**Background**

High-grade green tea is picked by hand, bud by bud, in a few spring weeks when pickers are scarce. A young company wants a solar-powered robot that drives along a tea hedge, finds the tender buds and picks them singly. Its first machines must soon be at work with growers, whose experience will change later ones. An operator stays with each machine.

**Goals**

- Pick at least 3,000 buds an hour while standing at the hedge, without crushing or bruising them.
- Reach buds on the crown over 750 mm across the row and 500 mm along it at each stop, at 700 to 850 mm above the ground.
- Work an 8-hour day away from the mains, on a 48 V system.
- Travel at 0.4 m/s or more and climb 10° along the row.
- Keep the buds clean. What they touch must suit food and come apart for washing.
- Carry the operator's laptop or basket, up to 100 N.

**Constraints**

- Five machines a year.
- Hedges are up to 900 mm wide and 850 mm high, with their centres 1.5 m apart. The machine may not push into the neighbouring rows.
- Soil is soft: mean ground pressure at most 20 kPa.
- Storage bay: 2.2 m wide, 2.5 m long, 2.2 m high. Mass at most 650 kg.
- Dew, dust and pollen; the machine is put under cover in rain.
- A person on any side can stop it by hand. The picking motion then ends within 100 mm.
- The maker has a general machine and fabrication shop with printing and assembly. Outside firms offer castings, mouldings, forgings, coatings, heat treatment, cut sheet, circuit boards and standard drive parts.

The designer's answer:

## What the hedge and soil dictate

With 900 mm hedges at 1.5 m, each lane is 600 mm wide. The rate of 3,000 buds an hour leaves 1.2 s a bud, so travel per bud matters most.

| Choice | Taken | Rejected, and why |
|---|---|---|
| Position | Straddle one hedge | A machine in one lane must reach across 900 mm of hedge from a base under 600 mm wide |
| Ground contact | Two rubber tracks | Four wheels with 150 × 150 mm patches: 5,395 N / 0.09 m² = 60 kPa |
| Picking heads | Two | One at 1.5 s a bud gives 2,400 an hour |
| Head motion | Three straight axes | A jointed arm carries its own weight at every pose; here only the lift does |
| Collecting | Suction into a cup on the head | Carrying each bud to a tray adds about 1.1 s: two heads give some 2,800 an hour |
| Roof | Three folded facets | Flat, the same panels are 1,755 mm long instead of 1,390 mm and leave the gantry's front and rear open |

## Getting over the row

The track centres are 1,410 mm apart. The narrowest place is between the track reducers, 1,028 mm. Outside, the branch guides reach 856 mm from the centre line and the cross beams 990 mm; the next hedge begins at 1,050 mm.

Each track is 150 mm wide with 1,260 mm between wheel centres: 5,395 N / (2 × 1.26 × 0.15 m²) = 14 kPa.

The ten-tooth sprocket has a pitch radius of 95.5 mm. I take rolling resistance as a tenth of the weight.

- **10° climb:** (937 + 531 N) / 2 × 0.0955 m = 70 N m a track, against 100 N m rated.
- **Turning on the spot, friction 0.7:** about 106 N m on even ground, or 187 N m where only the tracks' ends bear. Both are above the rating, so turns must be short. The second is only 13 N m below the 200 N m peak, on a guessed friction, so it isn't shown to work: friction must be measured on the growers' soil, and a stronger reducer fitted if it is higher.
- **Key at peak torque:** 200 N m / 12.5 mm = 16 kN on 3 × 37 mm of hub, 144 MPa in C45 steel.

The turn also loads the frame. Where the ground bears only the ends of the tracks, each leg takes 0.7 × 5,395 / 4 = 944 N sideways, about 1.11 m below the cross beam's middle. That puts 1,490 N of shear into the beam. Its two 60 × 40 × 3 mm chords have no strut over the middle 1,240 mm, so each bends with 745 N × 0.62 m = 460 N m. On a section modulus of 6.7 cm³ that is about 70 MPa, against 235 MPa yield. The open middle is affordable.

## Two heads on one pair of rails

Both bridges run across the row on shared rails, with one rack at the rear. A carriage runs along each bridge and carries the lift. I estimate 18.5 kg moving with a bridge, 5.5 kg with a carriage and 2.5 kg with a lift.

| Axis | Travel | Needed at 10 m/s² | Rated | Drive |
|---|---|---|---|---|
| Bridge | 650 mm | 185 N | 200 N | 400 W servo, 3:1, 18 mm radius pinion |
| Carriage | 550 mm | 55 N | 55 N | 400 W servo, direct, 28-tooth pulley |
| Lift | 250 mm | 50 N with its weight | 90 N | 100 W servo, 5:1, 32-tooth pulley |

Slopes and friction take the bridge and carriage into their peak range, three times the rating. All three have power-off brakes; without one, the belt would let the lift fall.

Driving a bridge at both ends would need a second motor or a cross shaft. One end suffices: 185 N at a lever of about 0.5 m gives 93 N m, which the blocks, 120 mm apart on each rail, take as about 390 N each. Dowelled brackets keep the beam square to its end plates.

The rail beams are slotted aluminium, 90 × 45 mm. With both bridges near the middle and both carriages at the rear, the rear rail bears about 260 N, and its beam, taken as held only at its bolts 1,600 mm apart, sags some 0.7 mm under that. The head camera corrects for that.

The lift motor stays on the carriage. Its belt is anchored at both ends of the slide and loops round the pulley, so the slide need not carry that motor. A 3 mm pitch lets the belt bend back round 19 mm rollers.

## Cutting a bud without crushing it

Gripping and pulling would bruise the bud, so two blades meet below it. They open about 30 mm and overlap when shut. The upper edge is raked 4° and has a ramp at its heel, so the edges cross progressively and cannot butt.

A servo lifts a slider, and two links close the fingers. I allow 25 N on each edge, 100 mm below the pivots. With the fingers 5° open the slider needs 133 N; the rod's lever is 6.1 mm, so the servo gives 0.8 N m before friction. It can bear 1 N m continuously.

Slits in the blades let air through to the 33 mm nozzle while they are shut. A hood in the chamber throws the bud down into a clear cup, and a screen with 2.5 mm holes guards the fan. With the bridge parked and the carriage at the rear, the cup stands over a tray and its lid opens.

## Making five machines

Ten heads a year justify no moulds. Structure comes from cut stock, and odd air passages are printed.

| Pieces | Material | Process and what it asks |
|---|---|---|
| Legs, rails, chords, purlins | Steel S235 | Sawn tube, drilled in jigs, welded, powder coated; vents in closed tubes |
| Battery cases, cabinet | Steel DC01 | Laser cut and folded pans, corner reliefs |
| Sprockets; rollers, shafts | Steel C45 | Laser cut, teeth hardened; turned |
| Side, lift and head plates | Aluminium 6061-T6 | Laser cut, tapped, anodised; flat |
| Carriages, fingers, dowelled brackets | Aluminium 6061-T6 | Milled from plate |
| Rail and module beams | Aluminium 6063-T6 | Extrusion, one constant section |
| Blades | Stainless 420 | Laser cut, bent soft, hardened, ground; stock left on lip and top edge |
| Nozzles, bends, chambers, lids | Resin | Printed, food-safe lacquer |
| Fan housings, belt clamps | PA12 | Powder printed |
| Cups; trays | Copolyester tube; stainless 304 | Sawn and slit; folded |
| Shelf | Phenolic laminate | Routed |

Motors, guides, belts, rack, tracks, cameras, fans, drives and solar laminates are bought.

## A day's energy, and leads that move

Two 48 V, 50 Ah packs hold 4.8 kWh. Fans, computer, cameras and controls draw about 195 W through the converter, or 1.6 kWh in 8 h. That leaves 400 W on average for the drives and their brakes before the 600 W roof adds anything.

Cable chains feed the bridges in two lanes 36 mm apart, and another runs along each bridge. At the head board every pin-out has its own plug type, to help keep 24 V from the 6 V servos.

## Assembly and washing

1. Weld and coat the frames; build the tracks, heads and bridges on the bench.
2. Join the side frames with the cross beams.
3. Fit side plates and rails. Set the rear rail and rack straight and leave the front rail loose.
4. Hang the cabinet and lower the bridges onto their blocks. Run one along to line up the front rail, tighten that, then lay the cables.
5. Fit the roof last.

For washing, two hose clamps and the lid servo's plug free the cup, and two screws free the suction bend; the trays lift out. Chamber and screen touch buds too, but cable ties round chamber and fan housing must be cut to free them; reusable ones should replace these. A worn sprocket unscrews from its hub.

## Check against the brief

| Target | Verdict |
|---|---|
| 3,000 buds/h | To be tested; 4,800 estimated before emptying and moving |
| Buds not crushed or bruised | To be tested |
| 750 × 500 mm, 700–850 mm high | Met: about 850 × 550 mm at full depth, edges from 666 to 916 mm |
| 8 h, 48 V | Voltage met; endurance to be tested |
| 0.4 m/s, 10° | Met: 0.47 m/s, 70 of 100 N m |
| Food contact, washing | Comes apart, the chamber only with its ties cut; lacquer life to be tested |
| 100 N load | Shelf provided; to be tested |
| Hedge and lane | Met: 1,028 mm between reducers, 990 mm from the centre line to the beams' ends, raised blades over 60 mm above an 850 mm hedge |
| Ground pressure | Met: 14 kPa mean |
| Dew, dust and pollen | Foam-sealed cases, varnished head boards; to be tested |
| Storage bay | Met: 1.98 × 2.23 × 1.91 m |
| 650 kg | Met: 550 kg |
| Stop within 100 mm | 50 mm calculated; to be tested |
| Stop from any side | **Missed** in the row: each end has a stop box, but the flank buttons are 752 mm up and 1.13 m from the next lane, behind the hedge. A stop within reach over the hedge must be added |

Both battery cases are identical, so the right one's lid, with its stop button, faces into the tunnel. With that button alone, the operator on the right flank would have only the rear stop box or the radio. Each case therefore has a second button in the wall opposite its lid, and one faces outward on either flank. The two that face the tunnel are the price of identical cases.

Other trade-offs:

- A lift gets its full depth only about 200 mm from park, or the head camera meets the tray's holder.
- The lid's tab hangs about 115 mm above the blades, so buds deep between taller shoots are out of reach. Whether growers can leave those is still to be asked.
- A cup holds about 0.19 litre and needs frequent emptying. Buds fall some 175 mm into an open tray, where wind may take a few and bring dust. The trays need a cover, which isn't in the model yet.
- A coasting bridge uses 9.6 mm of its buffers' 10 mm; under power it would bottom them. Two bridges that meet at 1 m/s each would need 13.6 mm of each bumper's buffer. Both places need buffers with more travel before release.
- Nothing senses people, so the operator must watch. Tracks and blades can hurt someone all the same. Protection from them is **missed**: before release the tracks need bumpers that stop them, and the picking space needs guards. The model has neither. Braked at 2 m/s² from 0.47 m/s, the machine runs on 55 mm, and further before the brakes bite. A bumper must yield by more than that, and hang low enough to meet a boot yet clear the foot of a 10° slope. The guards must let the hedge through and the trays out. Both have still to be worked out.
- The head boards are varnished but uncovered; their open plugs need a hood against dew.
- The chords have holes for other gauges, but roof and chain tray fit only this one.

design.py (build123d, millimetres) builds the pieces and their assembly, and ends with product, the parts list, where each made piece names the folder of its shop programs. Part 1 of 5:

FILE: design.py
"""Solar tea-picking robot: a tracked gantry that straddles one hedge, with two Cartesian picking heads.

x runs across the row, y along it (the shelf is at the rear, -y), z up.
"""

import functools
import math
from contextlib import contextmanager

from build123d import *


# ---------------------------------------------------------------- sizes

# Side frames
GAUGE = 1410                        # between the middles of the tracks
LEG_W, LEG_D, LEG_WALL, LEG_Y = 80, 60, 4, 648
SADDLE_L, SADDLE_W, SADDLE_H, SADDLE_Z, SADDLE_BOLTS = 170, 80, 25, 260, 44
SEAT_T, SEAT_IN, SEAT_OUT = 8, 130, 170
GUSSET_T, INNER_GUSSET, OUTER_GUSSET = 6, (85, 70), (125, 55)
HEAD_T, HEAD_IN, HEAD_OUT, HEAD_DROP = 8, 105, 248, 85
SIDE_BEAM, SIDE_BEAM_WALL, SIDE_BEAM_X, SIDE_BEAM_TOP = 60, 4, 735, 1170
SIDE_RAIL, SIDE_RAIL_WALL, SIDE_RAIL_TOP = 80, 3, 875
BATTERY_RAIL_TOP = 535
GUIDE_L, GUIDE_H, GUIDE_T, GUIDE_Z, GUIDE_FLARE, GUIDE_BOLTS = 610, 300, 5, 630, 10, 220
RANGER_AT, RANGER_SCREWS = 540, 64
TRAY_L, TRAY_W, TRAY_H, TRAY_T, TRAY_X, TRAY_Y = 280, 250, 28, 1, 655, -310
HOLDER_L, HOLDER_H, HOLDER_T, HOLDER_SCREWS = 310, 14, 2, 291

# Cross beams
BEAM_L, BEAM_H, BEAM_Z = 1980, 180, 1025
CHORD_L, CHORD_H, CHORD_WALL = 1960, 40, 3
STRUT_X = (640, 960)
WIDTH_HOLES, WIDTH_BOLTS = range(400, 951, 50), (650, 850)   # the chords suit other gauges too; roof and chain tray are made for this one
NUT_BAR, NUT_BAR_X, NUT_BAR_SCREWS = (350, 12, 25), 800, (675, 925)
COVER_T, COVER_SEAM = 2, 2
COVER_SCREWS, COVER_TOP_SCREWS, SHELF_SCREWS = (100, 430, 930), (100, 930), (560, 830)
NAMEPLATE, NAMEPLATE_X, NAMEPLATE_Z = (440, 145), 718, 1128
STOP_BOX, STOP_X, STOP_Z, STOP_SCREWS, STOP_GLAND = 68, 450, 1120, 48, 16
SHELF, SHELF_X, SHELF_Z, SHELF_BRACKET = (350, 260, 12), 695, 1018, (310, 190, 4)
SHELF_HOLES = [(x, y) for x in (-130, 130) for y in (-45, -170)]

# Track units
TRACK_W, TRACK_PITCH, TRACK_LINKS, CARCASS, TREAD = 150, 60, 52, 14, 14
SPROCKET_TEETH, SPROCKET_T = 10, 20
HUB_L, HUB_D, HUB_FLANGE, HUB_PCD = 50, 45, 92, 70
TRACK_PLATE_T, TRACK_PLATE_Z = 6, (46, 170)
ROLLER_D, ROLLER_W, ROLLER_WAIST, ROLLER_Y = 110, 102, (66, 54), (-390, -130, 130, 390)
IDLER_HUB_D, WHEEL_BORE, WHEEL_SEAT = 70, 40, 22
AXLE_D, AXLE_COLLAR, AXLE_SLEEVE_D, TIGHT = 20, 26, 28, 0.01   # TIGHT: on the radius of an N7 bearing seat
SHAFT_D, SHAFT_COLLAR, SHAFT_ENDS, TRACK_KEY, KEY_DEPTH = 25, 32, (-80, 181), (8, 7), 4
HOUSING_D, HOUSING_H, HOUSING_PCD, BEARING_FLOAT = 90, 22, 72, 0.5
REDUCER_W, REDUCER_PCD, REDUCER_OFFSET = 100, 115, 63
TENSIONER, TENSIONER_Y, TENSIONER_SCREWS, TENSION_BOLT = (24, 20, 50), 570, 32, 90

# Batteries and cabinet
CASE, CASE_T, CASE_BOLTS, LID_DEPTH = (920, 255, 176), 2, 800, 26
CASE_BUTTON = (320, 90)
FOAM_T, FOAM_SQUEEZE, SEAL_W = 3, 1, 10   # all foam seals
PACK, PACK_SCREWS = (520, 220, 150), [(x, z) for x in (-210, 210) for z in (25, 145)]
TRACK_DRIVE, TRACK_DRIVE_AT = (75, 130, 45), (345, -20)
CABINET, CABINET_X, CABINET_Z = (600, 400, 136), 835, 1320
UPRIGHT_W, UPRIGHT_H, UPRIGHT_T, UPRIGHT_BEND, UPRIGHT_Y, UPRIGHT_SCREWS, UPRIGHT_PAIR, UPRIGHT_FOOT = 40, 280, 8, 15, 144, (1270, 1440), 20, (788, 806)
MOUNT_PLATE, MOUNT_SCREWS = (570, 370, 8), (548, 348)
# Glands: end, height, depth
GLAND_D, CABINET_GLANDS = 32, {"left": (-1, 5, 34), "right": (-1, 5, 86), "battery": (1, -105, 86), "tracks": (1, -50, 86), "signals": (1, 5, 86), "roof": (1, 100, 86)}
CONTROLS, CONTROLS_Z, PANEL_D, ANTENNA_X, ANTENNA_D = {"main": 205, "reset": -20, "charge": 140}, 86, 22, 265, 12   # in the cabinet's floor
# Units in the cabinet: width, height, depth, and their places on the mounting plate
ARM_DRIVE = ((34, 120, 85), [(-258 + 42 * k, 95) for k in range(6)])
CHARGER = ((80, 110, 45), [(16 + 84 * k, 95) for k in range(3)])
SOLAR_BREAKER = ((54, 90, 66), [(255, 95)])
COMPUTER = ((100, 110, 65), [(-228, -85)])
CONTROLLER = ((70, 110, 45), [(-138, -85)])
SAFETY_RELAY = ((45, 100, 100), [(-76, -85)])
CONVERTER = ((45, 120, 100), [(-26, -85)])
FUSE_BLOCK = ((50, 120, 35), [(30, -85), (138, -85)])   # that of the drives, that of the supply
BRANCH_FUSES = ((66, 44, 35), [(200, -8)])   # of the 24 V rail
CONTACTOR = ((45, 70, 70), [(85, -85)])
RECEIVER = ((40, 60, 25), [(255, -45)])
BRAKE_BOARD, BRAKE_BOARD_AT, BOARD_T, BOARD_EDGE, BOARD_SPACER = (70, 50), (200, -70), 1.6, 4.5, 8
BRAKE_SUPPLY, BRAKE_INPUTS, BRAKE_OUTPUTS = (-17, -18), (8, -18), [(x, 18) for x in (-17, -1, 15)]  # pin 1 of each plug

# Roof
ROOF_L, FACET, SLOPE, EAVE_Z = 1950, 585, 46.5, 1460
COILS = {-1: (-10, -10, 105), 0: (-120, -100, 70), 1: (0, -30, 75)}   # spare lead on each facet: middle and radius
LAMINATE_T, CELL, CELL_GAP, CELL_COUNT, CELL_BORDER, SOLAR_JUNCTION = 3, (90, 181), 3, (10, 3), 30, (18, 70, 60)
HOOP, HOOP_WALL, HOOP_BEND, HOOP_X = 25, 2, 75, 915
PURLIN_ACROSS = (-262, 215)         # from the middle of a sloping facet, upward
TOP_PURLIN_Y = 215
POST_D, POST_WALL, POST_Y, POST_Z, POST_BOLT_Z = 20, 2, 595, (1050, 1500), 1482
SOCKET_D, SOCKET_L = 25, 60
CLAMP_FOOT, CLAMP_TOWER, CLAMP_H, CLAMP_SCREWS, CLAMP_PINCH, CLAMP_Z = (60, 8), (30, 22), 15, 48, 16, (1075, 1130)

# Fixed gantry
SIDE_PLATE_X, SIDE_PLATE_Y, SIDE_PLATE_T = (705, 835), (-580, 500), 10
SIDE_PLATE_WINDOWS, SIDE_PLATE_WINDOW_D, SIDE_PLATE_SCREWS = (-215, -72, 72, 215), 76, (-330, 0, 330)
RAIL_BEAM, RAIL_BEAM_Y, RAIL_BEAM_BOLT_X = (1670, 90, 45), 450, 800
SLOT, SLOT_LIP, SLOT_ROOM = 8.2, 4.5, (18, 7)
NUT_STRIP = (1500, 16, 5)
BRIDGE_RAIL_L, RAIL_SCREWS = 1640, range(-720, 721, 120)
MODULE, RACK_TEETH, RACK_SIZE, PINION_TEETH, PINION_W, PINION_HUB = 1.5, 312, 17, 24, 14, (24, 9)
STOP_BLOCK, STOP_BLOCK_SCREWS, BUFFER_D, BUFFER_L = (40, 30, 20), 22, 20, 20
CHAIN_Y, CHAIN_LANES, CHAIN_ANCHOR_X = -550, 36, 400   # the left bridge's chain has the inner lane, the right one's runs outside it
CHAIN_TRAY, CHAIN_TRAY_FLANGE, CHAIN_TRAY_SCREW_X, CHAIN_TRAY_SCREW_Y = (1640, 80, 20), 1240, 790, (-544, -568)
CHAIN_END, CHAIN_BOWS, CARRIAGE_BOW = (40, 30, 32), {"left": 411, "right": 360}, 325
JUNCTION_BOX, JUNCTION_X, JUNCTION_Y, JUNCTION_SCREWS = (50, 100, 105), 805, 300, 60
CAMERA, CAMERA_X, CAMERA_TILT, CAMERA_SCREWS, CAMERA_FOOT_SCREWS = (124, 29, 26), 250, 40, 95, 40
# Linear guides: rail width, rail height, height over the block, block width, block length, screw, hole pitch across and along
GUIDE_15, GUIDE_12, GUIDE_7 = (15, 15, 28, 34, 61, 4, 26, 26), (12, 8, 13, 27, 45, 3, 20, 20), (7, 4.8, 8, 17, 30.8, 2, 12, 13)
RAIL_PITCH, RAIL_SEAT, BLOCK_THREAD = {15: 60, 12: 25, 7: 15}, {15: 5.3, 12: 3.5, 7: 2.3}, {15: 5, 12: 3.5, 7: 2.5}   # HGH15C, MGN12H, MGN7H
SWITCH_HEAD, SWITCH_LEAD = 18, 7    # from a home switch's screw to its sensing end and to its lead

# Bridges: x from the middle of the belt module, inward
PARK_X, BRIDGE_TRAVEL, BRIDGE_BLOCK_X, BRIDGE_PLATE_T = 705, 650, 60, 10
PLATE_X, PLATE_INSIDE, PLATE_TONGUE, DRIVE_PLATE_Y, END_PLATE_Y = (-92, 95), 404, (-20, 345), 534, 528   # the tongue carries the brackets
BRIDGE_MOTOR_X, SERVO_L = 60, 145
DOG, DOG_X, DOG_Y, DOG_FLANGE, DOG_SCREWS = (20, 20), 5, 514, (56, 12), 39
BUMPER, BUMPER_X, BUMPER_Y, BUMPER_SCREWS = 20, (35, 185), -457, (47, 82)
BRACKET, BRACKET_Y, BRACKET_FOOT_SCREWS, BRACKET_BACK_SCREWS, DOWEL = (65, 88, 15), (357, 397), (25, 53), 28, (5, 16)
MODULE_L, MODULE_H, MODULE_W, MODULE_BASE, MODULE_WALL, MODULE_DEPTH = 1020, 90, 50, 8, 4, 34
END_CAP_T, CAP_SCREW, MODULE_COVER_T, MODULE_COVER_SCREWS = 8, (-19, 38), 2, 50
CARRIAGE_Y, CARRIAGE_RANGE, CARRIAGE_L, CARRIAGE_T, EAR = 230, (-240, 310), 140, 10, 8
STRIKER, STRIKER_SCREWS, BUFFER_X, BUFFER_POST, BUFFER_POST_SCREWS, OVERRUN = (22, 32, 3), 22, 10, (38, 15, 30), 16, 20
CARRIAGE_RAIL_SCREWS, EAR_SCREWS, BELT_CLAMP_SCREWS = (-295, -175, -55, 65, 125, 305, 365), 100, (24, 30)
FLAG, FLAG_X, FLAG_SCREWS = (27, 28, 2), 5, 16
HTD = {5: (1.8, 0.57, 3, 2.2), 3: (1.2, 0.38, 2, 1.3)}   # by pitch: backing, pitch line, width and depth of a groove; a belt is drawn as its backing
CARRIAGE_PITCH, CARRIAGE_TEETH, CARRIAGE_BELT, PULLEY_Y, IDLER_Y = 5, 28, (-11, 4), -476, 454
CHAIN_ARM_Y, CARRIAGE_CHAIN_Y = -480, 35

# Lifts: x as on the bridge, y from the middle of the carriage, z with the slide raised
LIFT_TRAVEL, LIFT_PLATE_T, LIFT_PLATE_Z, LIFT_PLATE_Y = 250, 8, (1135, 1460), (-72, 60)
LIFT_MOTOR_Y, LIFT_MOTOR_Z, LIFT_BELT, FOLLOWER_D = -45, 1218, (41, 51), 19
LIFT_PITCH, LIFT_TEETH = 3, 32      # a fine belt, which bears bending back round the small rollers
LIFT_BLOCK_Z, LIFT_RAIL_SCREWS = (1206.5, 1322.5), (1240, 1290, 1390, 1490, 1590)
LIFT_STOP, LIFT_STOP_Y, LIFT_STOP_Z, LIFT_STOP_SCREWS, LIFT_BUFFER_L, LIFT_OVERRUN = 20, 24, 1240, 10, 10, 7
SLIDE, SLIDE_THREAD, SLIDE_Z = 20, 7, (1114, 1640)
ANCHOR, ANCHOR_X, ANCHOR_SCREW_X, ANCHOR_SCREWS, ANCHOR_SLOT, JAW_T = (29, 8, 24), 39, 58, 12, 7, 6
LIFT_SWITCH = (24, 1156)           # it senses the head plate

# Heads
HEAD_PLATE_T, HEAD_PLATE_W, HEAD_PLATE_Z, HEAD_SCREWS = 4, 62, (978, 1150), (1124, 1142)
HEAD_PLATE_HOLES = range(1050, 1111, 20)
PIVOT_Y, PIVOT_Z, PIVOT_D, PIVOT_L, BUSH_D, END_PLAY = 16, 1016, 5, 16, 7, 0.1
PIN_D, FINGER_PIN, FINGER_OPEN = 4, 37.5, 10
FINGER_W, FINGER_T, FINGER_L, FOOT_L, FOOT_H, FOOT_T, FINGER_HOLES = 12, 10, 68, 27, 17, 8, (14, 29, 46)
CHEEK_W, CHEEK_FOOT, CHEEK_SCREWS = 12, (6.5, 22), (10.5, 18)   # above the pivot
BLADE_SCREWS, BLADE_ROOT, BLADE_T, BLADE_X, BLADE_KNEE, BLADE_LEAN, BLADE_DROP, BLADE_BEVEL = (0, 15), 12, 1.5, (24, 52), 76, 25, 100, {1: 60, -1: 25}
BLADE_BEND, BLADE_LAP, BLADE_RAKE, BLADE_GAP, BLADE_LAND, BLADE_RAMP, GRINDING_STOCK = 2.5, 2.5, 4, 0.02, 9, (0.4, 6), 0.1   # BLADE_RAMP: rise and angle
LINK_L, ROD_L, LINK_W, LINK_T = 20, 48, 7.5, 3.8
SLIDER_W, SLIDER_H, SLIDER_PIN_Y, SLIDER_BLOCK, SLIDER_LUG, LUG_T, LUG_FACE = 18, 31, 4.5, 16, 38, 8, 2
SHEAR_RAIL_L, SHEAR_RAIL_Z = 55, 1008
SERVO, SERVO_TABS, SERVO_X, SERVO_Z, CRANK = (20, 37, 40), (10, 48), 28, 1073, 8
CRADLE_T, CRADLE_SCREWS = 8, 22
ARM_SCREWS, ARM_REACH, ARM_Z, EYE, EYE_TILT = ((25, 1031), (25, 1043)), 48, 1052, 22, 30
MOUTH_X, MOUTH_Z, MOUTH_D, NOZZLE_WALL, NOZZLE_SCREW = 78, 925, 33, 2, (25.5, 998)
TUBE_D, TUBE_WALL, TUBE_FOOT, TUBE_LEAN, TUBE_L, TUBE_BEND, TUBE_SOCKET = 40, 2, (97, 1012), 15, 113, 40, 6
CHAMBER_D, CHAMBER_Y, CHAMBER_Z, CHAMBER_H, CHAMBER_SCREWS = 60, -78, 1135, 85, (1185, 1215)
HOOD_R, HOOD_T = 26, 2
FAN_HOUSING_D, FAN_HOUSING_H, FAN_D, FAN_H, FAN_EARS, FAN_LUG = 76, 70, 68, 60, 87, 6
SCREEN_T, SCREEN_HOLE, SCREEN_PITCH, GRILLE_BAR, GRILLE_PITCH = 0.5, 2.5, 3.5, (1.5, 3), 6
TIE, CHAMBER_TIES, HOUSING_TIE = (2.5, 1), (50, 64), 18
HEAD_BOARD, HEAD_BOARD_Y = (40, 64), -43
HEAD_PLUGS = {"feed": (-7.5, 26), "signals": (2, 26), "fan": (14, 13), "shear": (-8.5, -26), "lid": (3, -26)}  # pin 1 of each
CUP_L, CUP_WALL, CUP_LAP, RING_D, RING_H = 77, 2, 23, 67, 14
CUP_SLIT = (2, 19)
HINGE_X, HINGE_DROP, LID_T, LID_RIB, LID_OPEN = 45, 2, 5, (1, 1.2), 75
LID_SPLINE, LID_HORN = (4.8, 20), (7, 4, 14, 2)   # micro servo's spline: diameter, teeth; its horn: hub, arm's width, reach and thickness

# ---------------------------------------------------------------- sizes that follow


def sin(angle):
    return math.sin(math.radians(angle))


def cos(angle):
    return math.cos(math.radians(angle))


def tan(angle):
    return math.tan(math.radians(angle))


BOTH = (-1, 1)
LEG_X, LEG_INSIDE, LEG_OUTSIDE = GAUGE / 2, LEG_Y - LEG_D / 2, LEG_Y + LEG_D / 2
LEG_Z = (SADDLE_Z + SADDLE_H, BEAM_Z - SEAT_T)
CHORD_Z = (BEAM_Z + CHORD_H / 2, BEAM_Z + BEAM_H - COVER_T - CHORD_H / 2)
SPROCKET_R = SPROCKET_TEETH * TRACK_PITCH / (2 * math.pi)
WHEEL_R = round(SPROCKET_R - CARCASS / 2, 1)
WHEEL_Y = (TRACK_LINKS - SPROCKET_TEETH) * TRACK_PITCH / 4
WHEEL_Z, ROLLER_Z = TREAD + CARCASS + WHEEL_R, TREAD + CARCASS + ROLLER_D / 2
BETWEEN_BEARINGS = ROLLER_W - 2 * WHEEL_SEAT
HOUSING_X = SADDLE_L / 2 - HOUSING_H
REDUCER_X = SADDLE_L / 2 + TRACK_PLATE_T + REDUCER_W / 2
RIDGE_Z, EAVE_Y = EAVE_Z + FACET * sin(SLOPE), FACET / 2 + FACET * cos(SLOPE)
HOOP_DEPTH = LAMINATE_T + HOOP / 2
SOCKET_TOP = EAVE_Z + (EAVE_Y - POST_Y) * tan(SLOPE) - (LAMINATE_T + HOOP) / cos(SLOPE)
DECK_Z = SIDE_BEAM_TOP + SIDE_PLATE_T
RAIL_Z = DECK_Z + RAIL_BEAM[2]
SIDE_SLOT_Y, SIDE_SLOT_Z = RAIL_BEAM_Y + RAIL_BEAM[1] / 2, DECK_Z + RAIL_BEAM[2] / 2
RAIL_Y, RACK_Y = RAIL_BEAM_Y - RAIL_BEAM[1] / 4, RAIL_BEAM_Y + RAIL_BEAM[1] / 4
RACK_LINE, PINION_R = 8.5, MODULE * PINION_TEETH / 2
PINION_Y = -(RACK_Y + RACK_LINE + PINION_R)
BRIDGE_Z = RAIL_Z + GUIDE_15[2]
MODULE_FOOT = BRIDGE_Z + BRIDGE_PLATE_T
MODULE_Z = MODULE_FOOT + MODULE_H / 2
MODULE_FLOOR = -MODULE_W / 2 + MODULE_BASE
CARRIAGE_X = MODULE_FLOOR + GUIDE_15[2]
CARRIAGE_BLOCK_Y = (CARRIAGE_L - GUIDE_15[4]) / 2
CARRIAGE_RAIL = tuple(y + end * (CARRIAGE_L / 2 + OVERRUN) for y, end in zip(CARRIAGE_RANGE, BOTH))
LIFT_PLATE_X = CARRIAGE_X + CARRIAGE_T + EAR
SLIDE_X = LIFT_PLATE_X + LIFT_PLATE_T + GUIDE_12[2]
LIFT_RAIL = (LIFT_BLOCK_Z[0] - GUIDE_12[4] / 2 - LIFT_OVERRUN, LIFT_BLOCK_Z[1] + GUIDE_12[4] / 2 + LIFT_TRAVEL + LIFT_OVERRUN)
ANCHOR_Z = (LIFT_RAIL[0] - ANCHOR[2] / 2, LIFT_RAIL[1] + ANCHOR[2] / 2)
HEAD_X = SLIDE_X - HEAD_PLATE_T
FINGER_X = HEAD_X - END_PLAY - FINGER_W / 2
FINGER_FACE = FINGER_X - FINGER_W / 2
SLIDER_T = HEAD_X - GUIDE_7[2] - FINGER_FACE
LUG_X = HEAD_X - GUIDE_7[2] - LUG_T / 2
CHAMBER_X = TUBE_FOOT[0] + (TUBE_L + TUBE_BEND) * sin(TUBE_LEAN)
INLET_Z = TUBE_FOOT[1] + (TUBE_L + TUBE_BEND) * cos(TUBE_LEAN)
RING_Z = CHAMBER_Z - CUP_L - 4


def pulley_radius(pitch, teeth):
    """Over the teeth of an HTD pulley."""
    return round(teeth * pitch / (2 * math.pi) - HTD[pitch][1], 2)


CARRIAGE_R, CARRIAGE_BELT_T = pulley_radius(CARRIAGE_PITCH, CARRIAGE_TEETH), HTD[CARRIAGE_PITCH][0]
LIFT_R, LIFT_BELT_T = pulley_radius(LIFT_PITCH, LIFT_TEETH), HTD[LIFT_PITCH][0]
FOLLOWER_Y = -SLIDE / 2 - ANCHOR[1] - LIFT_BELT_T - FOLLOWER_D / 2
FOLLOWER_Z = LIFT_R + LIFT_BELT_T + FOLLOWER_D / 2


def finger_pin(angle):
    """y and z of the link's pin on a finger that stands open by the angle."""
    return PIVOT_Y + FINGER_PIN * sin(angle), PIVOT_Z - FINGER_PIN * cos(angle)


def slider_height(angle):
    y, z = finger_pin(angle)
    return z + math.sqrt(LINK_L ** 2 - (y - SLIDER_PIN_Y) ** 2)


def crank_angle(angle):
    """The servo horn's angle above level. It nears its dead centre as the edges cross, where the cut asks the most."""
    dx, dz = LUG_X - SERVO_X, slider_height(angle) + SLIDER_LUG - SERVO_Z
    reach = math.hypot(dx, dz)
    return math.degrees(math.atan2(dz, dx) + math.acos((CRANK ** 2 + reach ** 2 - ROD_L ** 2) / (2 * CRANK * reach)))


SHEAR_STROKE = round(crank_angle(0) - crank_angle(FINGER_OPEN), 1)

# ---------------------------------------------------------------- features that many pieces share

STEEL, SHEET_STEEL, ALU, ALU_SHEET, ALU_PROFILE = "mild steel S235", "steel DC01", "aluminium 6061-T6", "aluminium 5052-H32", "aluminium 6063-T6"
STAINLESS, BLUE, BLACK, GREY, BRIGHT, ZINC = "stainless steel 304", "#126bbd paint", "black paint", "#8f9996 paint", "aluminium", "zinc steel"
WHITE, DARK = "#e6e8e4 plastic", "black plastic"
X, Y, Z = Vector(1, 0, 0), Vector(0, 1, 0), Vector(0, 0, 1)
PITCH = {2: 0.4, 2.5: 0.45, 3: 0.5, 4: 0.7, 5: 0.8, 6: 1, 8: 1.25, 10: 1.5, 12: 1.75}
CLEAR = {2: 2.4, 2.5: 2.9, 3: 3.4, 4: 4.5, 5: 5.5, 6: 6.6, 8: 9, 10: 11, 12: 13}
DRILL_POINT = 0.3                   # the length of a 118 degree point, in diameters
PIECES, MAKERS, drilled = {}, {}, []


def piece(name, **facts):
    """Enters a make_ function in the parts list. Its holes are kept with it, for the machines."""
    def enter(build):
        @functools.cache
        def make():
            drilled.clear()
            solid = build()
            make.holes = list(drilled)
            return solid
        make.title, make.facts = name, facts
        return MAKERS.setdefault(name, make)
    return enter


def made(name, material, finish):
    return piece(name, folder=name.lower().replace(" ", "_"), material=material, finish=finish)


def bought(name, what, finish, material, grams=None):
    return piece(name, bought=what, finish=finish, material=material, **({"grams": grams} if grams else {}))


def span(size, middle=0):
    return middle - size / 2, middle + size / 2


def block(x, y, z, mode=Mode.ADD):
    """A box between two values on each axis."""
    with Locations((sum(x) / 2, sum(y) / 2, sum(z) / 2)):
        Box(abs(x[1] - x[0]), abs(y[1] - y[0]), abs(z[1] - z[0]), mode=mode)


def barrel(d, start, way, length, mode=Mode.ADD):
    with Locations(Plane(start, z_dir=way)):
        Cylinder(d / 2, length, align=(Align.CENTER, Align.CENTER, Align.MIN), mode=mode)


def turned(profile):
    """The solid of a half section, given as (radius, z)."""
    return Solid.revolve(Face(Wire.make_polygon([(r, 0, z) for r, z in profile])), 360, Axis.Z)


def circle_of(pcd, count=4, start=45):
    return [(pcd / 2 * cos(start + 360 * k / count), pcd / 2 * sin(start + 360 * k / count)) for k in range(count)]


def grid(across, along):
    return [(a * across / 2, b * along / 2) for a in BOTH for b in BOTH]


def holes(d, mouths, way, depth, tap=False, ream=False, blind=False, sink=0, seat=None, pitch=None):
    """Holes from their mouths along a direction. sink: a countersink's diameter; seat: a counterbore's diameter and depth."""
    r = d / 2
    mouth = [(sink / 2, 0), (r, sink / 2 - r)] if sink else [(seat[0] / 2, 0), (seat[0] / 2, seat[1]), (r, seat[1])] if seat else [(r, 0)]
    floor = [(r, depth), (0, depth)]
    if blind:
        core, drill = ((d - PITCH[d]) / 2, depth + 2 * PITCH[d]) if tap else (r, depth)
        floor = [*([(r, depth), (core, depth)] if tap else []), (core, drill), (0, drill + 2 * core * DRILL_POINT)]
    tool = turned([(0, 0), *mouth, *floor])
    add([Plane(mouth, z_dir=way).location * tool for mouth in mouths], mode=Mode.SUBTRACT)
    drilled.extend(dict(d=d, at=Vector(mouth), along=Vector(way), depth=depth, tap=tap, ream=ream, blind=blind, sink=sink, seat=seat, pitch=pitch, male=False) for mouth in mouths)


def stud(d, start, way, length, pitch=None):
    """A male thread on a bought part."""
    barrel(d, start, way, length)
    drilled.append(dict(d=d, at=Vector(start), along=Vector(way), depth=length, tap=True, pitch=pitch, male=True))


def tube(plane, width, height, wall, length, corner=None):
    """Rectangular hollow section, centred on the plane."""
    corner = 2 * wall if corner is None else corner
    with BuildSketch(plane) as section:
        RectangleRounded(width, height, corner)
        if corner > wall:
            RectangleRounded(width - 2 * wall, height - 2 * wall, corner - wall, mode=Mode.SUBTRACT)
        else:
            Rectangle(width - 2 * wall, height - 2 * wall, mode=Mode.SUBTRACT)
    extrude(section.sketch, amount=length / 2, both=True)


def rounded(plane, corners, radius=0):
    """A polygon on the plane, its corners rounded."""
    area = sum(a[0] * b[1] - b[0] * a[1] for a, b in zip(corners, [*corners[1:], corners[0]]))
    with BuildSketch(plane) as outline:
        Polygon(*(corners if area > 0 else corners[::-1]), align=None)
        if radius:
            fillet(outline.vertices(), radius)
    return outline.sketch


def folded(plane, line, thickness, radius):
    """The section of bent sheet. line: the corners of one face; the metal lies to its left. radius: inside the bends."""
    points = [Vector(p) for p in line]
    normals = [Z.cross((b - a).normalized()) for a, b in zip(points, points[1:])]
    mitres = [normals[0], *((m + n) / (1 + m.dot(n)) for m, n in zip(normals, normals[1:])), normals[-1]]
    other = [p + m * thickness for p, m in zip(points, mitres)]
    with BuildSketch(plane) as section:
        Polygon(*[(p.X, p.Y) for p in points + other[::-1]], align=None)
        for k in range(1, len(points) - 1):
            inner, outer = (other[k], points[k]) if normals[k - 1].cross(normals[k]).Z > 0 else (points[k], other[k])
            for corner, r in ((outer, radius + thickness), (inner, radius)):
                fillet(section.vertices().sort_by_distance(corner)[0], r)
    return section.sketch


def pan(length, width, depth, t):
    """A sheet pan open toward +z, outside sizes. The end flanges close the corners, with a relief at the root."""
    zone = 2 * t
    for plane, a, b in ((Plane.XZ, length, width), (Plane.YZ, width, length)):
        extrude(folded(plane, [(-a / 2, depth), (-a / 2, 0), (a / 2, 0), (a / 2, depth)], t, t), amount=b / 2 - zone, both=True)
    for side in BOTH:
        block((side * (length / 2 - t), side * length / 2), span(width), (zone + t, depth))
        block(span(length - 2 * t - 0.4), (side * (width / 2 - t), side * width / 2), (zone + t, depth))


def hexagon(flats, z0, z1, mode=Mode.ADD):
    with BuildSketch(Plane.XY.offset(z0)) as section:
        RegularPolygon(flats / 2, 6, major_radius=False)
    extrude(section.sketch, amount=z1 - z0, mode=mode)


# ---------------------------------------------------------------- standard parts

CAP_HEAD = {2: (3.8, 1.5), 3: (5.5, 2.5), 4: (7, 3), 5: (8.5, 4), 6: (10, 5), 8: (13, 6), 10: (16, 8), 12: (18, 10)}
BUTTON_HEAD = {3: 5.7, 4: 7.6, 5: 9.5, 6: 10.5}
HEX = {8: (13, 5.3, 6.8), 10: (16, 6.4, 8.4)}   # flats, head, nut
LOCK_NUT = {4: (7, 3.2, 5), 5: (8, 4.7, 6.2), 6: (10, 5.2, 7), 8: (13, 6.8, 9.2)}   # flats, hexagon, over the insert
RIVET_NUT = {4: (6, 3, 8), 5: (7, 4, 10), 8: (11, 5, 14)}   # hole, start of the thread, length as set
FLAT_HEAD = {4: (9, 1)}             # of the rivet nuts under the lids
BEARINGS = {"608": (8, 12.5, 22, 7), "6204": (20, 28.6, 47, 14), "6205": (25, 33.6, 52, 15)}   # all 2RS: bore, over the inner ring, outside, width


def shank(d, length):
    lead = min(0.12 * d, 0.6)
    return [(0, -length), (d / 2 - lead, -length), (d / 2, lead - length)]


def screw(name, standard, d, length, head, socket, top):
    @piece(f"{name} M{d}x{length}", bought=f"{standard} M{d}x{length}")
    def make():
        with BuildPart() as part:
            add(turned([*shank(d, length), *head, (0, top)]))
            hexagon(socket, top - 0.45 * d, top, Mode.SUBTRACT)
        return part.part
    make.length = length
    return make


def cap_screw(d, length):
    head, key = CAP_HEAD[d]
    return screw("Cap screw", "ISO4762", d, length, [(d / 2, 0), (head / 2, 0), (head / 2, 0.9 * d), (0.45 * head, d)], key, d)


def button_screw(d, length):
    head = BUTTON_HEAD[d]
    return screw("Button screw", "ISO7380", d, length, [(d / 2, 0), (head / 2, 0), (head / 2, 0.08 * d), (0.45 * head, 0.22 * d), (0.4 * d, 0.55 * d)], 0.6 * d, 0.55 * d)


def sunk_screw(d, length):
    return screw("Sunk screw", "ISO10642", d, length, [(d / 2, -0.62 * d), (1.12 * d, 0)], 0.6 * d, 0)


def set_screw(d, length):
    return screw("Set screw", "ISO4026", d, length, [(d / 2, 0)], d / 2, 0)


def tapping_screw(d, length):
    @piece(f"Tapping screw {d}x{length}", bought=f"TAPPING {d}x{length}")
    def make():
        with BuildPart() as part:
            add(turned([(0, -length), (0.1 * d, -length), (d / 2, 0.8 * d - length), (d / 2, 0), (0.95 * d, 0), (0.95 * d, 0.48 * d), (0.62 * d, 0.83 * d), (0, 0.83 * d)]))
        return part.part
    make.length = length
    return make


def bolt(d, length):
    @piece(f"Bolt M{d}x{length}", bought=f"ISO4017 M{d}x{length}")
    def make():
        with BuildPart() as part:
            add(turned([*shank(d, length), (d / 2, 0), (0, 0)]))
            hexagon(HEX[d][0], 0, HEX[d][1])
        return part.part
    make.length = length
    return make


def nut(d):
    @piece(f"Nut M{d}", bought=f"ISO4032 M{d}")
    def make():
        with BuildPart() as part:
            hexagon(HEX[d][0], 0, HEX[d][2])
            barrel(d, (0, 0, 0), Z, HEX[d][2], Mode.SUBTRACT)
        return part.part
    return make


def lock_nut(d):
    flats, height, top = LOCK_NUT[d]

    @piece(f"Lock nut M{d}", bought=f"ISO10511 M{d}")
    def make():
        with BuildPart() as part:
            hexagon(flats, 0, height)
            barrel(0.9 * flats, (0, 0, 0), Z, top)
            barrel(d, (0, 0, 0), Z, top, Mode.SUBTRACT)
        return part.part
    return make


def rivet_nut(d):
    """The wall's face is z = 0. A reduced head and the bulge behind the wall are left off"""
    hole, start, length = RIVET_NUT[d]

    @bought(f"Rivet nut M{d}", f"knurled rivet nut M{d}, {'flat' if d in FLAT_HEAD else 'reduced'} head", ZINC, "steel")
    def make():
        with BuildPart() as part:
            barrel(hole, (0, 0, 0), -Z, length)
            barrel(d + 0.2, (0, 0, 0), -Z, start, Mode.SUBTRACT)
            if d in FLAT_HEAD:
                add(ring(d + 0.2, FLAT_HEAD[d][0], 0, FLAT_HEAD[d][1]))
            holes(d, [(0, 0, -start)], -Z, length - start, tap=True)
        return part.part
    return make


@bought("Washer screw", "button screw M3 x 12 with captive lock washer 7 x 1", ZINC, "steel")
def make_washer_screw():
    with BuildPart() as part:
        add(turned([(0, 0), (3.5, 0), (3.5, 1), (2.85, 1), (2.6, 1.65), (1.2, 2.65), (0, 2.65)]))
        stud(3, (0, 0, 0), -Z, make_washer_screw.length)
        hexagon(2, 1.4, 2.65, Mode.SUBTRACT)
    return part.part


make_washer_screw.length = 11


def ring(bore, outside, z0, z1):
    with BuildPart() as part:
        barrel(outside, (0, 0, z0), Z, z1 - z0)
        barrel(bore, (0, 0, z0), Z, z1 - z0, Mode.SUBTRACT)
    return part.part


def washer(d):
    return piece(f"Washer M{d}", bought=f"ISO7089 M{d}")(lambda: ring(*{8: (8.4, 16, 0, 1.6), 10: (10.5, 20, 0, 2)}[d]))


def inner_ring(number):
    bore, over, _, width = BEARINGS[number]
    return piece(f"Bearing {number} inner ring", bought=f"BEARING {number}")(lambda: ring(bore, over, 0, width))


def outer_ring(number):
    _, over, outside, width = BEARINGS[number]
    return piece(f"Bearing {number} outer ring", bought=f"BEARING {number}")(lambda: ring(over + 0.2, outside, 0, width))


def shoulder_screw(d, length):
    head, height, thread = {4: (7, 3, 3.8), 5: (9, 3.5, 5)}[d]

    @bought(f"Shoulder screw {d}x{length}", f"precision shoulder screw {d} x {length}, M{d - 1}", "stainless steel", "stainless steel")
    def make():
        with BuildPart() as part:
            barrel(head, (0, 0, 0), Z, height)
            barrel(d - 0.03, (0, 0, 0), -Z, length)
            stud(d - 1, (0, 0, -length), -Z, thread)
            hexagon(d / 2, 1.2, height, Mode.SUBTRACT)
        return part.part
    make.length = length + thread
    return make


def slot_nut(d):
    @bought(f"Slot nut M{d}", f"T-slot nut, slot 8, M{d}", ZINC, "steel")
    def make():
        with BuildPart() as part:
            block(span(20), span(16), (0, -6))
            holes(d, [(0, 0, 0)], -Z, 6, tap=True)
        return part.part
    return make


def ring_nut(d):
    @bought(f"Ring nut M{d}", f"lock nut M{d} x 1.5", DARK, "PA6")
    def make():
        with BuildPart() as part:
            hexagon(d + 7, 0, 6)
            holes(d, [(0, 0, 0)], Z, 6, tap=True, pitch=1.5)
        return part.part
    return make


def key(length):
    @bought(f"Key 8x7x{length}", f"parallel key DIN 6885 A 8 x 7 x {length}", "steel", "steel")
    def make():
        with BuildPart() as part:
            with BuildSketch():
                SlotOverall(length, TRACK_KEY[0])
            extrude(amount=TRACK_KEY[1])
        return part.part
    return make


@piece("Insert M4", bought="INSERT M4x6")
def make_insert():
    return ring(4, 5, -6, 0)


@piece("Lid pin", bought="ISO2338 3x10")
def make_lid_pin():
    return turned([(0, 0), (1.2, 0), (1.5, 0.3), (1.5, 9.7), (1.2, 10), (0, 10)])


@piece("Dowel", bought=f"ISO2338 {DOWEL[0]}x{DOWEL[1]}")
def make_dowel():
    r, length = DOWEL[0] / 2, DOWEL[1]
    return turned([(0, 0), (r - 0.5, 0), (r, 0.5), (r, length - 0.5), (r - 0.5, length), (0, length)])


@bought("Shaft seal", "rotary shaft seal 28 x 47 x 7", "black rubber", "rubber NBR")
def make_shaft_seal():
    return turned([(14, 0), (15.5, 0), (17, 5), (21.5, 5), (21.5, 0), (23.5, 0), (23.5, 7), (15.5, 7), (14, 2)])


def cable_gland(d):
    """Its insert, which has a hole for each lead and grips it, is left off"""
    @bought(f"Cable gland M{d}", f"cable gland M{d} x 1.5", DARK, "PA6")
    def make():
        with BuildPart() as part:
            hexagon(d + 8, 0, 6)
            add(turned([(0, 6), (0.6 * d, 6), (0.6 * d, d - 5), (0.48 * d, d + 1), (0, d + 1)]))
            stud(d, (0, 0, 0), -Z, 10, 1.5)
            barrel(d - 7, (0, 0, -10), Z, d + 11, Mode.SUBTRACT)
        return part.part
    return make


@bought("Post plug", "ribbed plug for 20 x 2 tube", DARK, "PE")
def make_post_plug():
    return turned([(0, -3), (9, -3), (10, -2), (10, 0), (8.02, 0), (8.02, 10), (7.4, 12), (6, 12), (6, 0), (0, 0)])


def rubber_buffer(length):
    with BuildPart() as part:
        barrel(BUFFER_D, (0, 0, 0), Z, length)
        stud(6, (0, 0, 0), -Z, 8)
    return part.part


@bought("Buffer", "rubber buffer 20 x 20 with M6 stud", "black rubber", "rubber NR")
def make_buffer():
    """Always struck on its end: about 100 N/mm, for 10 mm."""
    return rubber_buffer(BUFFER_L)


@bought("Lift buffer", "rubber buffer 20 x 10 with M6 stud", "black rubber", "rubber NR")
def make_lift_buffer():
    """About 200 N/mm, for 5 mm"""
    return rubber_buffer(LIFT_BUFFER_L)


@bought("Home switch", "flat inductive proximity switch for all metals, reach 6 mm, 24 V 0.3 W", "#d98a1c plastic", "PBT")
def make_home_switch():
    with BuildPart() as part:
        block((-SWITCH_HEAD, SWITCH_LEAD), span(12), (0, 5))
        holes(CLEAR[3], [(0, 0, 5)], -Z, 5, sink=6.72)
    return part.part


@bought("Chain end", "end bracket of cable chain 24 x 28", DARK, "PA6")
def make_chain_end():
    with BuildPart() as part:
        length, width, height = CHAIN_END
        block((-14, length), span(width), (0, 3))
        block((14, length), span(width), (0, height))
        block((14, length), span(width - 6), (2, height - 2), Mode.SUBTRACT)
        holes(CLEAR[4], [(x, 0, 3) for x in (-7, 7)], -Z, 3)
    return part.part


def guide_rail(name, guide, length, screws):
    """A profile rail along x, standing on z = 0. Its holes have the maker's pitch; the screws take some of them."""
    width, height, _, _, _, d, _, _ = guide
    places = [x for k in range(-30, 30) if abs(x := screws[0] + k * RAIL_PITCH[width]) < length / 2 - 2 * d]

    @bought(name, f"linear guide, size {width}", "steel", "steel")
    def make():
        with BuildPart() as part:
            block(span(length), span(width), (0, height))
            for side in BOTH:
                barrel(0.22 * height, (-length / 2, side * width / 2, 0.65 * height), X, length, Mode.SUBTRACT)
            holes(CLEAR[d], [(x, 0, height) for x in places], -Z, height, seat=(CAP_HEAD[d][0] + 0.5, RAIL_SEAT[width]))
        return part.part
    return make


def guide_block(guide):
    """Its block, in the rail's coordinates. The largest has a grease nipple toward +x."""
    rail, height, top, width, length, d, across, along = guide

    @bought(f"Guide block {rail}", f"linear guide, size {rail}", "dark grey steel", "steel")
    def make():
        with BuildPart() as part:
            block(span(0.66 * length), span(width), (0.3 * height, top))
            block(span(length), span(width - 0.6), (0.3 * height, top - 0.5))
            block(span(length), span(rail + 0.1), (0, height + 0.05), Mode.SUBTRACT)
            if guide == GUIDE_15:
                add(Plane((length / 2, 0, top - 5), z_dir=X).location * turned([(0, 0), (3, 0), (3, 2.5), (1.6, 3), (2.2, 4.5), (1.4, 6), (0, 6)]))
            holes(d, [(x, y, top) for x, y in grid(along, across)], -Z, BLOCK_THREAD[rail], tap=True, blind=True)
        return part.part
    return make


def timing_pulley(pitch, teeth, bore, belt):
    """A flanged pulley about z, its belt centred on z = 0, keyway toward +x, set screw toward -x."""
    @bought(f"Pulley {teeth}T", f"timing pulley HTD {pitch}M, {teeth} teeth, bore {bore} with keyway", BRIGHT, "aluminium")
    def make():
        r, (_, _, groove, depth) = pulley_radius(pitch, teeth), HTD[pitch]
        with BuildPart() as part:
            with BuildSketch():
                Circle(r)
                with PolarLocations(r - depth + groove / 2, teeth):
                    Circle(groove / 2, mode=Mode.SUBTRACT)
            extrude(amount=belt / 2 + 0.5, both=True)
            for side in BOTH:
                barrel(2 * r + 5, Z * side * (belt / 2 + 0.5), Z * side, 0.8)
            barrel(bore, Z * -belt, Z, 2 * belt, Mode.SUBTRACT)
            block((0, bore / 2 + shaft_key(bore) / 2), span(shaft_key(bore)), span(2 * belt), Mode.SUBTRACT)
            holes(4, [(-r, 0, 0)], X, r - bore / 2 + 1, tap=True)
        return part.part
    return make


def shaft_key(d):
    """Width of the DIN 6885 key."""
    return {10: 3, 14: 5}[d]


def keyed_shaft(d, length, journal):
    """A motor's output along +z from its flange, with its key toward +x."""
    with BuildPart() as part:
        barrel(journal, (0, 0, -20), Z, 22)
        barrel(d, (0, 0, 0), Z, length)
        block((0, d / 2 + 0.4 * shaft_key(d)), span(shaft_key(d)), (length - 16, length - 1))
    return part.part


PLUG_PLACES = (0.62, 0.88)


def servo_motor(size, top, length):
    """A servo motor's case from z = top downward: stator, brake and encoder cap, with two plugs toward +y."""
    with BuildSketch(Plane.XY.offset(top)) as section:
        Rectangle(size, size)
        chamfer(section.vertices(), size / 8)
    extrude(section.sketch, amount=-0.74 * length)
    barrel(0.9 * size, (0, 0, top), -Z, 0.77 * length)
    extrude(Pos(0, 0, -0.76 * length) * section.sketch, amount=-0.24 * length)
    for place in PLUG_PLACES:
        block(span(0.4 * size), (0, size / 2 + 10), span(0.14 * length, top - place * length))


def cased_unit(name, what, size, finish, grams, fins=0):
    """An electronic unit standing on z = 0, with two mounting ears and a row of terminals."""
    width, height, depth = size

    @bought(name, what, finish, "aluminium", grams)
    def make():
        with BuildPart() as part:
            block(span(width), span(height), (0, depth - 8))
            block(span(width), span(height + 24), (0, 2))
            block(span(width - 8), (6 - height / 2, 20 - height / 2), (0, depth))
            for k in range(fins):
                block(span(width / fins / 2, width * (k + 0.5) / fins - width / 2), (28 - height / 2, height / 2), (0, depth))
            holes(CLEAR[4], [(0, y, 2) for y in unit_ears(size)], -Z, 2)
        return part.part
    make.size = size
    return make


def unit_ears(size):
    return [side * (size[1] / 2 + 6) for side in BOTH]


# ---------------------------------------------------------------- side frames (x inward from the middle of the leg)

def leg(guide):
    with BuildPart() as part:
        tube(Plane.XY, LEG_W, LEG_D, LEG_WALL, LEG_Z[1] - LEG_Z[0])
        holes(6, [(0, -LEG_D / 2 if guide else LEG_D / 2, LEG_Z[0] + 30 - sum(LEG_Z) / 2)], Y if guide else -Y, LEG_WALL)  # vent and drain
        if guide:
            holes(RIVET_NUT[8][0], [(0, LEG_D / 2, z) for z in span(GUIDE_BOLTS, GUIDE_Z - sum(LEG_Z) / 2)], -Y, LEG_WALL)
    return part.part


@made("Front leg", STEEL, BLUE)
def make_front_leg():
    return leg(True)


@made("Rear leg", STEEL, BLUE)
def make_rear_leg():
    return leg(False)


@made("Saddle", STEEL, BLUE)
def make_saddle():
    with BuildPart() as part:
        Box(SADDLE_L, SADDLE_W, SADDLE_H)
        for side in BOTH:
            holes(12, [(side * SADDLE_L / 2, y, 0) for y in span(SADDLE_BOLTS)], X * -side, 24, tap=True, blind=True)
    return part.part


@made("Seat plate", STEEL, BLUE)
def make_seat_plate():
    with BuildPart() as part:
        with BuildSketch():
            RectangleRounded(SEAT_IN + SEAT_OUT, LEG_D, 3)
        extrude(amount=SEAT_T / 2, both=True)
    return part.part


def gusset(size):
    reach, drop = size
    with BuildPart() as part:
        extrude(rounded(Plane.XZ, [(6, 0), (reach, 0), (reach, -6), (6, -drop), (0, -drop), (0, -6)]), amount=GUSSET_T / 2, both=True)
    return part.part


@made("Inner gusset", STEEL, BLUE)
def make_inner_gusset():
    return gusset(INNER_GUSSET)


@made("Outer gusset", STEEL, BLUE)
def make_outer_gusset():
    return gusset(OUTER_GUSSET)


@made("Leg plate", STEEL, BLUE)
def make_leg_plate():
    """Ties a leg to both chords of the cross beam; z = 0 is the beam's underside."""
    with BuildPart() as part:
        corners = [(-HEAD_OUT, BEAM_H), (-HEAD_OUT, -SEAT_T), (-SEAT_OUT, -SEAT_T), (8 - LEG_W / 2, -HEAD_DROP), (LEG_W / 2 - 8, -HEAD_DROP), (HEAD_IN, -SEAT_T - 10), (HEAD_IN, BEAM_H)]
        extrude(rounded(Plane.XZ, corners, 4), amount=HEAD_T / 2, both=True)
        top = [(x, CHORD_Z[1]) for x in WIDTH_HOLES if WIDTH_BOLTS[0] <= x < HOOP_X]
        holes(CLEAR[12], [(LEG_X - x, HEAD_T / 2, z - BEAM_Z) for x, z in top + [(x, CHORD_Z[0]) for x in WIDTH_BOLTS]], -Y, HEAD_T)
        holes(6, [(x, HEAD_T / 2, z - BEAM_Z) for x in span(CLAMP_SCREWS, LEG_X - HOOP_X) for z in CLAMP_Z], -Y, HEAD_T, tap=True)
    return part.part


@made("Side beam", STEEL, BLUE)
def make_side_beam():
    with BuildPart() as part:
        tube(Plane.XZ, SIDE_BEAM, SIDE_BEAM, SIDE_BEAM_WALL, 2 * (LEG_INSIDE - HEAD_T))
        holes(RIVET_NUT[8][0], [(0, y, SIDE_BEAM / 2) for y in SIDE_PLATE_SCREWS], -Z, SIDE_BEAM_WALL)
    return part.part


@made("Side rail", STEEL, BLUE)
def make_side_rail():
    with BuildPart() as part:
        tube(Plane.XZ, SIDE_RAIL, SIDE_RAIL, SIDE_RAIL_WALL, 2 * LEG_INSIDE)
        holes(RIVET_NUT[5][0], [(0, y, SIDE_RAIL / 2) for y in span(HOLDER_SCREWS, TRAY_Y)], -Z, SIDE_RAIL_WALL)
    return part.part


@made("Battery rail", STEEL, BLUE)
def make_battery_rail():
    with BuildPart() as part:
        tube(Plane.XZ, SIDE_RAIL, SIDE_RAIL, SIDE_RAIL_WALL, 2 * LEG_INSIDE)
        holes(CLEAR[8], [(0, y, SIDE_RAIL / 2) for y in span(CASE_BOLTS)], -Z, SIDE_RAIL_WALL)
        holes(18, [(0, y, -SIDE_RAIL / 2) for y in span(CASE_BOLTS)], Z, SIDE_RAIL_WALL)  # way for screw and key
    return part.part


GUIDE_ROOT, GUIDE_WAY = Vector(-LEG_W / 2 - GUIDE_T, 0, 0), Vector(-sin(GUIDE_FLARE), cos(GUIDE_FLARE), 0)
GUIDE_NORMAL = GUIDE_WAY.cross(Z)
RANGER_SEAT = GUIDE_ROOT + GUIDE_WAY * RANGER_AT + GUIDE_NORMAL * GUIDE_T


@made("Branch guide", STEEL, BLUE)
def make_branch_guide():
    """Parts the branches ahead of the leg; y = 0 is the leg's face."""
    with BuildPart() as part:
        tip = GUIDE_ROOT + GUIDE_WAY * GUIDE_L
        extrude(folded(Plane.XY, [(tip.X, tip.Y), (GUIDE_ROOT.X, 0), (LEG_W / 2 - 8, 0)], GUIDE_T, GUIDE_T), amount=GUIDE_H / 2, both=True)
        fillet(part.edges().filter_by(lambda e: abs(e.length - GUIDE_T) < 0.01 and e.center().Y > tip.Y - 5), 12)
        holes(CLEAR[8], [(0, GUIDE_T, z) for z in span(GUIDE_BOLTS)], -Y, GUIDE_T)
        holes(4, [RANGER_SEAT + GUIDE_WAY * s for s in span(RANGER_SCREWS)], -GUIDE_NORMAL, GUIDE_T, tap=True)
    return part.part

@bought("Range sensor", "ultrasonic range sensor 24 V 0.5 W", WHITE, "ABS")
def make_range_sensor():
    with BuildPart() as part:
        block(span(RANGER_SCREWS + 14), span(22), (0, 3))
        block(span(RANGER_SCREWS - 14), span(22), (0, 16))
        for x in span(24):
            barrel(15, (x, 0, 16), Z, 3)
        holes(CLEAR[4], [(x, 0, 3) for x in span(RANGER_SCREWS)], -Z, 3)
    return part.part


@made("Bud tray", STAINLESS, "stainless steel")
def make_bud_tray():
    """Lifts out of its holder, to be tipped and washed."""
    with BuildPart() as part:
        pan(TRAY_W, TRAY_L, TRAY_H, TRAY_T)
    return part.part


@made("Tray holder", STAINLESS, "stainless steel")
def make_tray_holder():
    """The tray lies between its flanges and the heads of its two screws"""
    half = TRAY_W / 2 + 2 * HOLDER_T + 0.5
    with BuildPart() as part:
        extrude(folded(Plane.XZ, [(-half, HOLDER_H), (-half, 0), (half, 0), (half, HOLDER_H)], HOLDER_T, HOLDER_T), amount=HOLDER_L / 2, both=True)
        with BuildSketch():
            with GridLocations(0, TRAY_L / 2 - 10, 1, 2):
                RectangleRounded(TRAY_W - 70, TRAY_L / 2 - 50, 10)
        extrude(amount=HOLDER_T, mode=Mode.SUBTRACT)
        holes(CLEAR[5], [(TRAY_X - LEG_X, y, HOLDER_T) for y in span(HOLDER_SCREWS)], -Z, HOLDER_T)
    return part.part


# ---------------------------------------------------------------- cross beams (outer face toward -y)

def chord(screws):
    with BuildPart() as part:
        tube(Plane.YZ, LEG_D, CHORD_H, CHORD_WALL, CHORD_L)
        holes(CLEAR[12], [(side * x, LEG_D / 2, 0) for x in WIDTH_HOLES for side in BOTH], -Y, CHORD_WALL)
        holes(CLEAR[3], [(side * x, LEG_D / 2, 0) for x in NUT_BAR_SCREWS for side in BOTH], -Y, CHORD_WALL, sink=6.72)
        holes(RIVET_NUT[5][0], *screws, CHORD_WALL)
    return part.part


@made("Top chord", STEEL, BLUE)
def make_top_chord():
    return chord(([(side * x, 0, CHORD_H / 2) for x in COVER_TOP_SCREWS for side in BOTH], -Z))


@made("Bottom chord", STEEL, BLUE)
def make_bottom_chord():
    return chord(([(x, -LEG_D / 2, 0) for x in (*COVER_SCREWS, *SHELF_SCREWS, *(-x for x in COVER_SCREWS))], Y))


@made("Strut", STEEL, BLUE)
def make_strut():
    with BuildPart() as part:
        tube(Plane.XY, CHORD_H, LEG_D, CHORD_WALL, CHORD_Z[1] - CHORD_Z[0] - CHORD_H)
        holes(5, [(0, -LEG_D / 2, 0)], Y, CHORD_WALL)  # vent
    return part.part


@made("Nut bar", STEEL, ZINC)
def make_nut_bar():
    """Reaches to the chord's open end, toward +x, where it is held while two small screws fix it behind the bolt holes."""
    with BuildPart() as part:
        Box(*NUT_BAR)
        holes(12, [(x - NUT_BAR_X, NUT_BAR[1] / 2, 0) for x in WIDTH_BOLTS], -Y, NUT_BAR[1], tap=True)
        holes(3, [(x - NUT_BAR_X, NUT_BAR[1] / 2, 0) for x in NUT_BAR_SCREWS], -Y, 8, tap=True, blind=True)
    return part.part


def beam_cover(side):
    """Half of the beam's skin; y = 0 is the chords' outer face and z = 0 the beam's underside."""
    with BuildPart() as part:
        section = folded(Plane.YZ.offset(side * COVER_SEAM / 2), [(LEG_D - 2, BEAM_H), (-COVER_T, BEAM_H), (-COVER_T, 0)], COVER_T, COVER_T)
        extrude(section, amount=(BEAM_L - COVER_SEAM) / 2, dir=X * side)
        holes(CLEAR[5], [(side * x, -COVER_T, CHORD_H / 2) for x in COVER_SCREWS + SHELF_SCREWS * (side > 0)], Y, COVER_T)
        holes(CLEAR[5], [(side * x, LEG_D / 2, BEAM_H) for x in COVER_TOP_SCREWS], -Z, COVER_T)
        if side > 0:
            holes(CLEAR[4], [(x, -COVER_T, STOP_Z - BEAM_Z) for x in span(STOP_SCREWS, STOP_X)], Y, COVER_T)
            holes(STOP_GLAND + 0.4, [(STOP_X, -COVER_T, STOP_Z - BEAM_Z)], Y, COVER_T)
    return part.part


@made("Plain cover", SHEET_STEEL, BLUE)
def make_plain_cover():
    return beam_cover(-1)


@made("Stop cover", SHEET_STEEL, BLUE)
def make_stop_cover():
    return beam_cover(1)


@made("Nameplate", ALU_SHEET, "white paint")
def make_nameplate():
    with BuildPart() as part:
        with BuildSketch():
            RectangleRounded(*NAMEPLATE, 3)
        extrude(amount=1)
    return part.part


STOP_STATION = "emergency stop station, mushroom 40, two break contacts 24 V"


@bought("Stop box", STOP_STATION, "#f2c414 plastic", "PC", 110)
def make_stop_box():
    with BuildPart() as part:
        with BuildSketch():
            RectangleRounded(STOP_BOX, STOP_BOX, 8)
        extrude(amount=42)
        fillet(part.edges().group_by(Axis.Z)[-1], 4)
        barrel(22, (0, 0, 42), -Z, 15, Mode.SUBTRACT)
        holes(STOP_GLAND, [(0, 0, 0)], Z, 15, tap=True, pitch=1.5)
        holes(4, [(x, 0, 0) for x in span(STOP_SCREWS)], Z, 9, tap=True)
    return part.part


MUSHROOM = [(14, 0), (14, 12), (20, 14), (20, 21), (15, 25), (0, 27)]


@bought("Stop knob", STOP_STATION, "#d01818 plastic", "PC")
def make_stop_knob():
    return turned([(0, -15), (11, -15), (11, 0), *MUSHROOM])


@bought("Side stop button", "emergency stop button 22 mm, mushroom 40, two break contacts 24 V", "#d01818 plastic", "PC")
def make_side_stop_button():
    with BuildPart() as part:
        add(turned([(0, 0), *MUSHROOM]))
        stud(PANEL_D, (0, 0, 0), -Z, 14, 1.5)
        block(span(14), span(14), (-14, -42))
    return part.part


@made("Shelf bracket", STEEL, BLUE)
def make_shelf_bracket():
    """y = 0 is the face of the beam's cover, z = 0 the shelf's underside."""
    length, reach, t = SHELF_BRACKET
    with BuildPart() as part:
        extrude(folded(Plane.YZ, [(-reach, -t), (0, -t), (0, CHORD_Z[0] - SHELF_Z + 9)], t, t), amount=length / 2, both=True)
        holes(CLEAR[5], [(x - SHELF_X, -t, CHORD_Z[0] - SHELF_Z) for x in SHELF_SCREWS], Y, t)
        holes(CLEAR[5], [(x, y, 0) for x, y in SHELF_HOLES], -Z, t)
    return part.part


@made("Shelf", "phenolic laminate", "#a8503f plastic")
def make_shelf():
    with BuildPart() as part:
        with BuildSketch():
            with Locations((0, -8 - SHELF[1] / 2)):
                RectangleRounded(*SHELF[:2], 5)
        extrude(amount=SHELF[2])
        holes(CLEAR[5], [(x, y, SHELF[2]) for x, y in SHELF_HOLES], -Z, SHELF[2], sink=11.2)
    return part.part


# ---------------------------------------------------------------- track units

@made("Track plate", STEEL, BLUE)
def make_track_plate():
    low, waist = TRACK_PLATE_Z
    top, end, tower = SADDLE_Z + SADDLE_H, WHEEL_Y + 72, LEG_Y - SADDLE_W / 2 - 6
    half = [(end - 40, low), (end, low + 40), (end, top), (tower, top), (tower - 90, waist)]
    face, t = TRACK_PLATE_T / 2, TRACK_PLATE_T
    with BuildPart() as part:
        extrude(rounded(Plane.YZ, half + [(-y, z) for y, z in half[::-1]], 8), amount=t / 2, both=True)
        with BuildSketch(Plane.YZ):
            with Locations([((a + b) / 2, (low + waist) / 2) for a, b in zip(ROLLER_Y, ROLLER_Y[1:])]):
                SlotOverall(170, 54)
            with Locations((WHEEL_Y + 5, WHEEL_Z)):
                SlotOverall(45, CLEAR[10])
            with Locations((TENSIONER_Y - 70, WHEEL_Z)):   # way for the spanner to the tension bolt
                SlotOverall(110, 54)
        extrude(amount=t, both=True, mode=Mode.SUBTRACT)
        holes(SHAFT_D + 5, [(face, -WHEEL_Y, WHEEL_Z)], -X, t)
        holes(CLEAR[8], [(face, y - WHEEL_Y, z + WHEEL_Z) for y, z in circle_of(HOUSING_PCD, start=0) + circle_of(REDUCER_PCD)], -X, t)
        holes(CLEAR[10], [(face, y, ROLLER_Z) for y in ROLLER_Y], -X, t)
        holes(CLEAR[6], [(face, TENSIONER_Y, z) for z in span(TENSIONER_SCREWS, WHEEL_Z)], -X, t)
        holes(CLEAR[12], [(face, y, SADDLE_Z + SADDLE_H / 2) for side in BOTH for y in span(SADDLE_BOLTS, side * LEG_Y)], -X, t)
    return part.part


def track_link(s):
    """The place on the track's pitch line after the length s, from under the sprocket: x across, y along, z outward."""
    arc, straight = math.pi * SPROCKET_R, 2 * WHEEL_Y
    half, s = divmod(s, arc + straight)
    turn = math.degrees(min(s, arc) / SPROCKET_R)
    return Rot(180 * half, 0, 0) * Pos(0, max(s - arc, 0) - WHEEL_Y, 0) * Rot(180 - turn, 0, 0) * Pos(0, 0, SPROCKET_R)
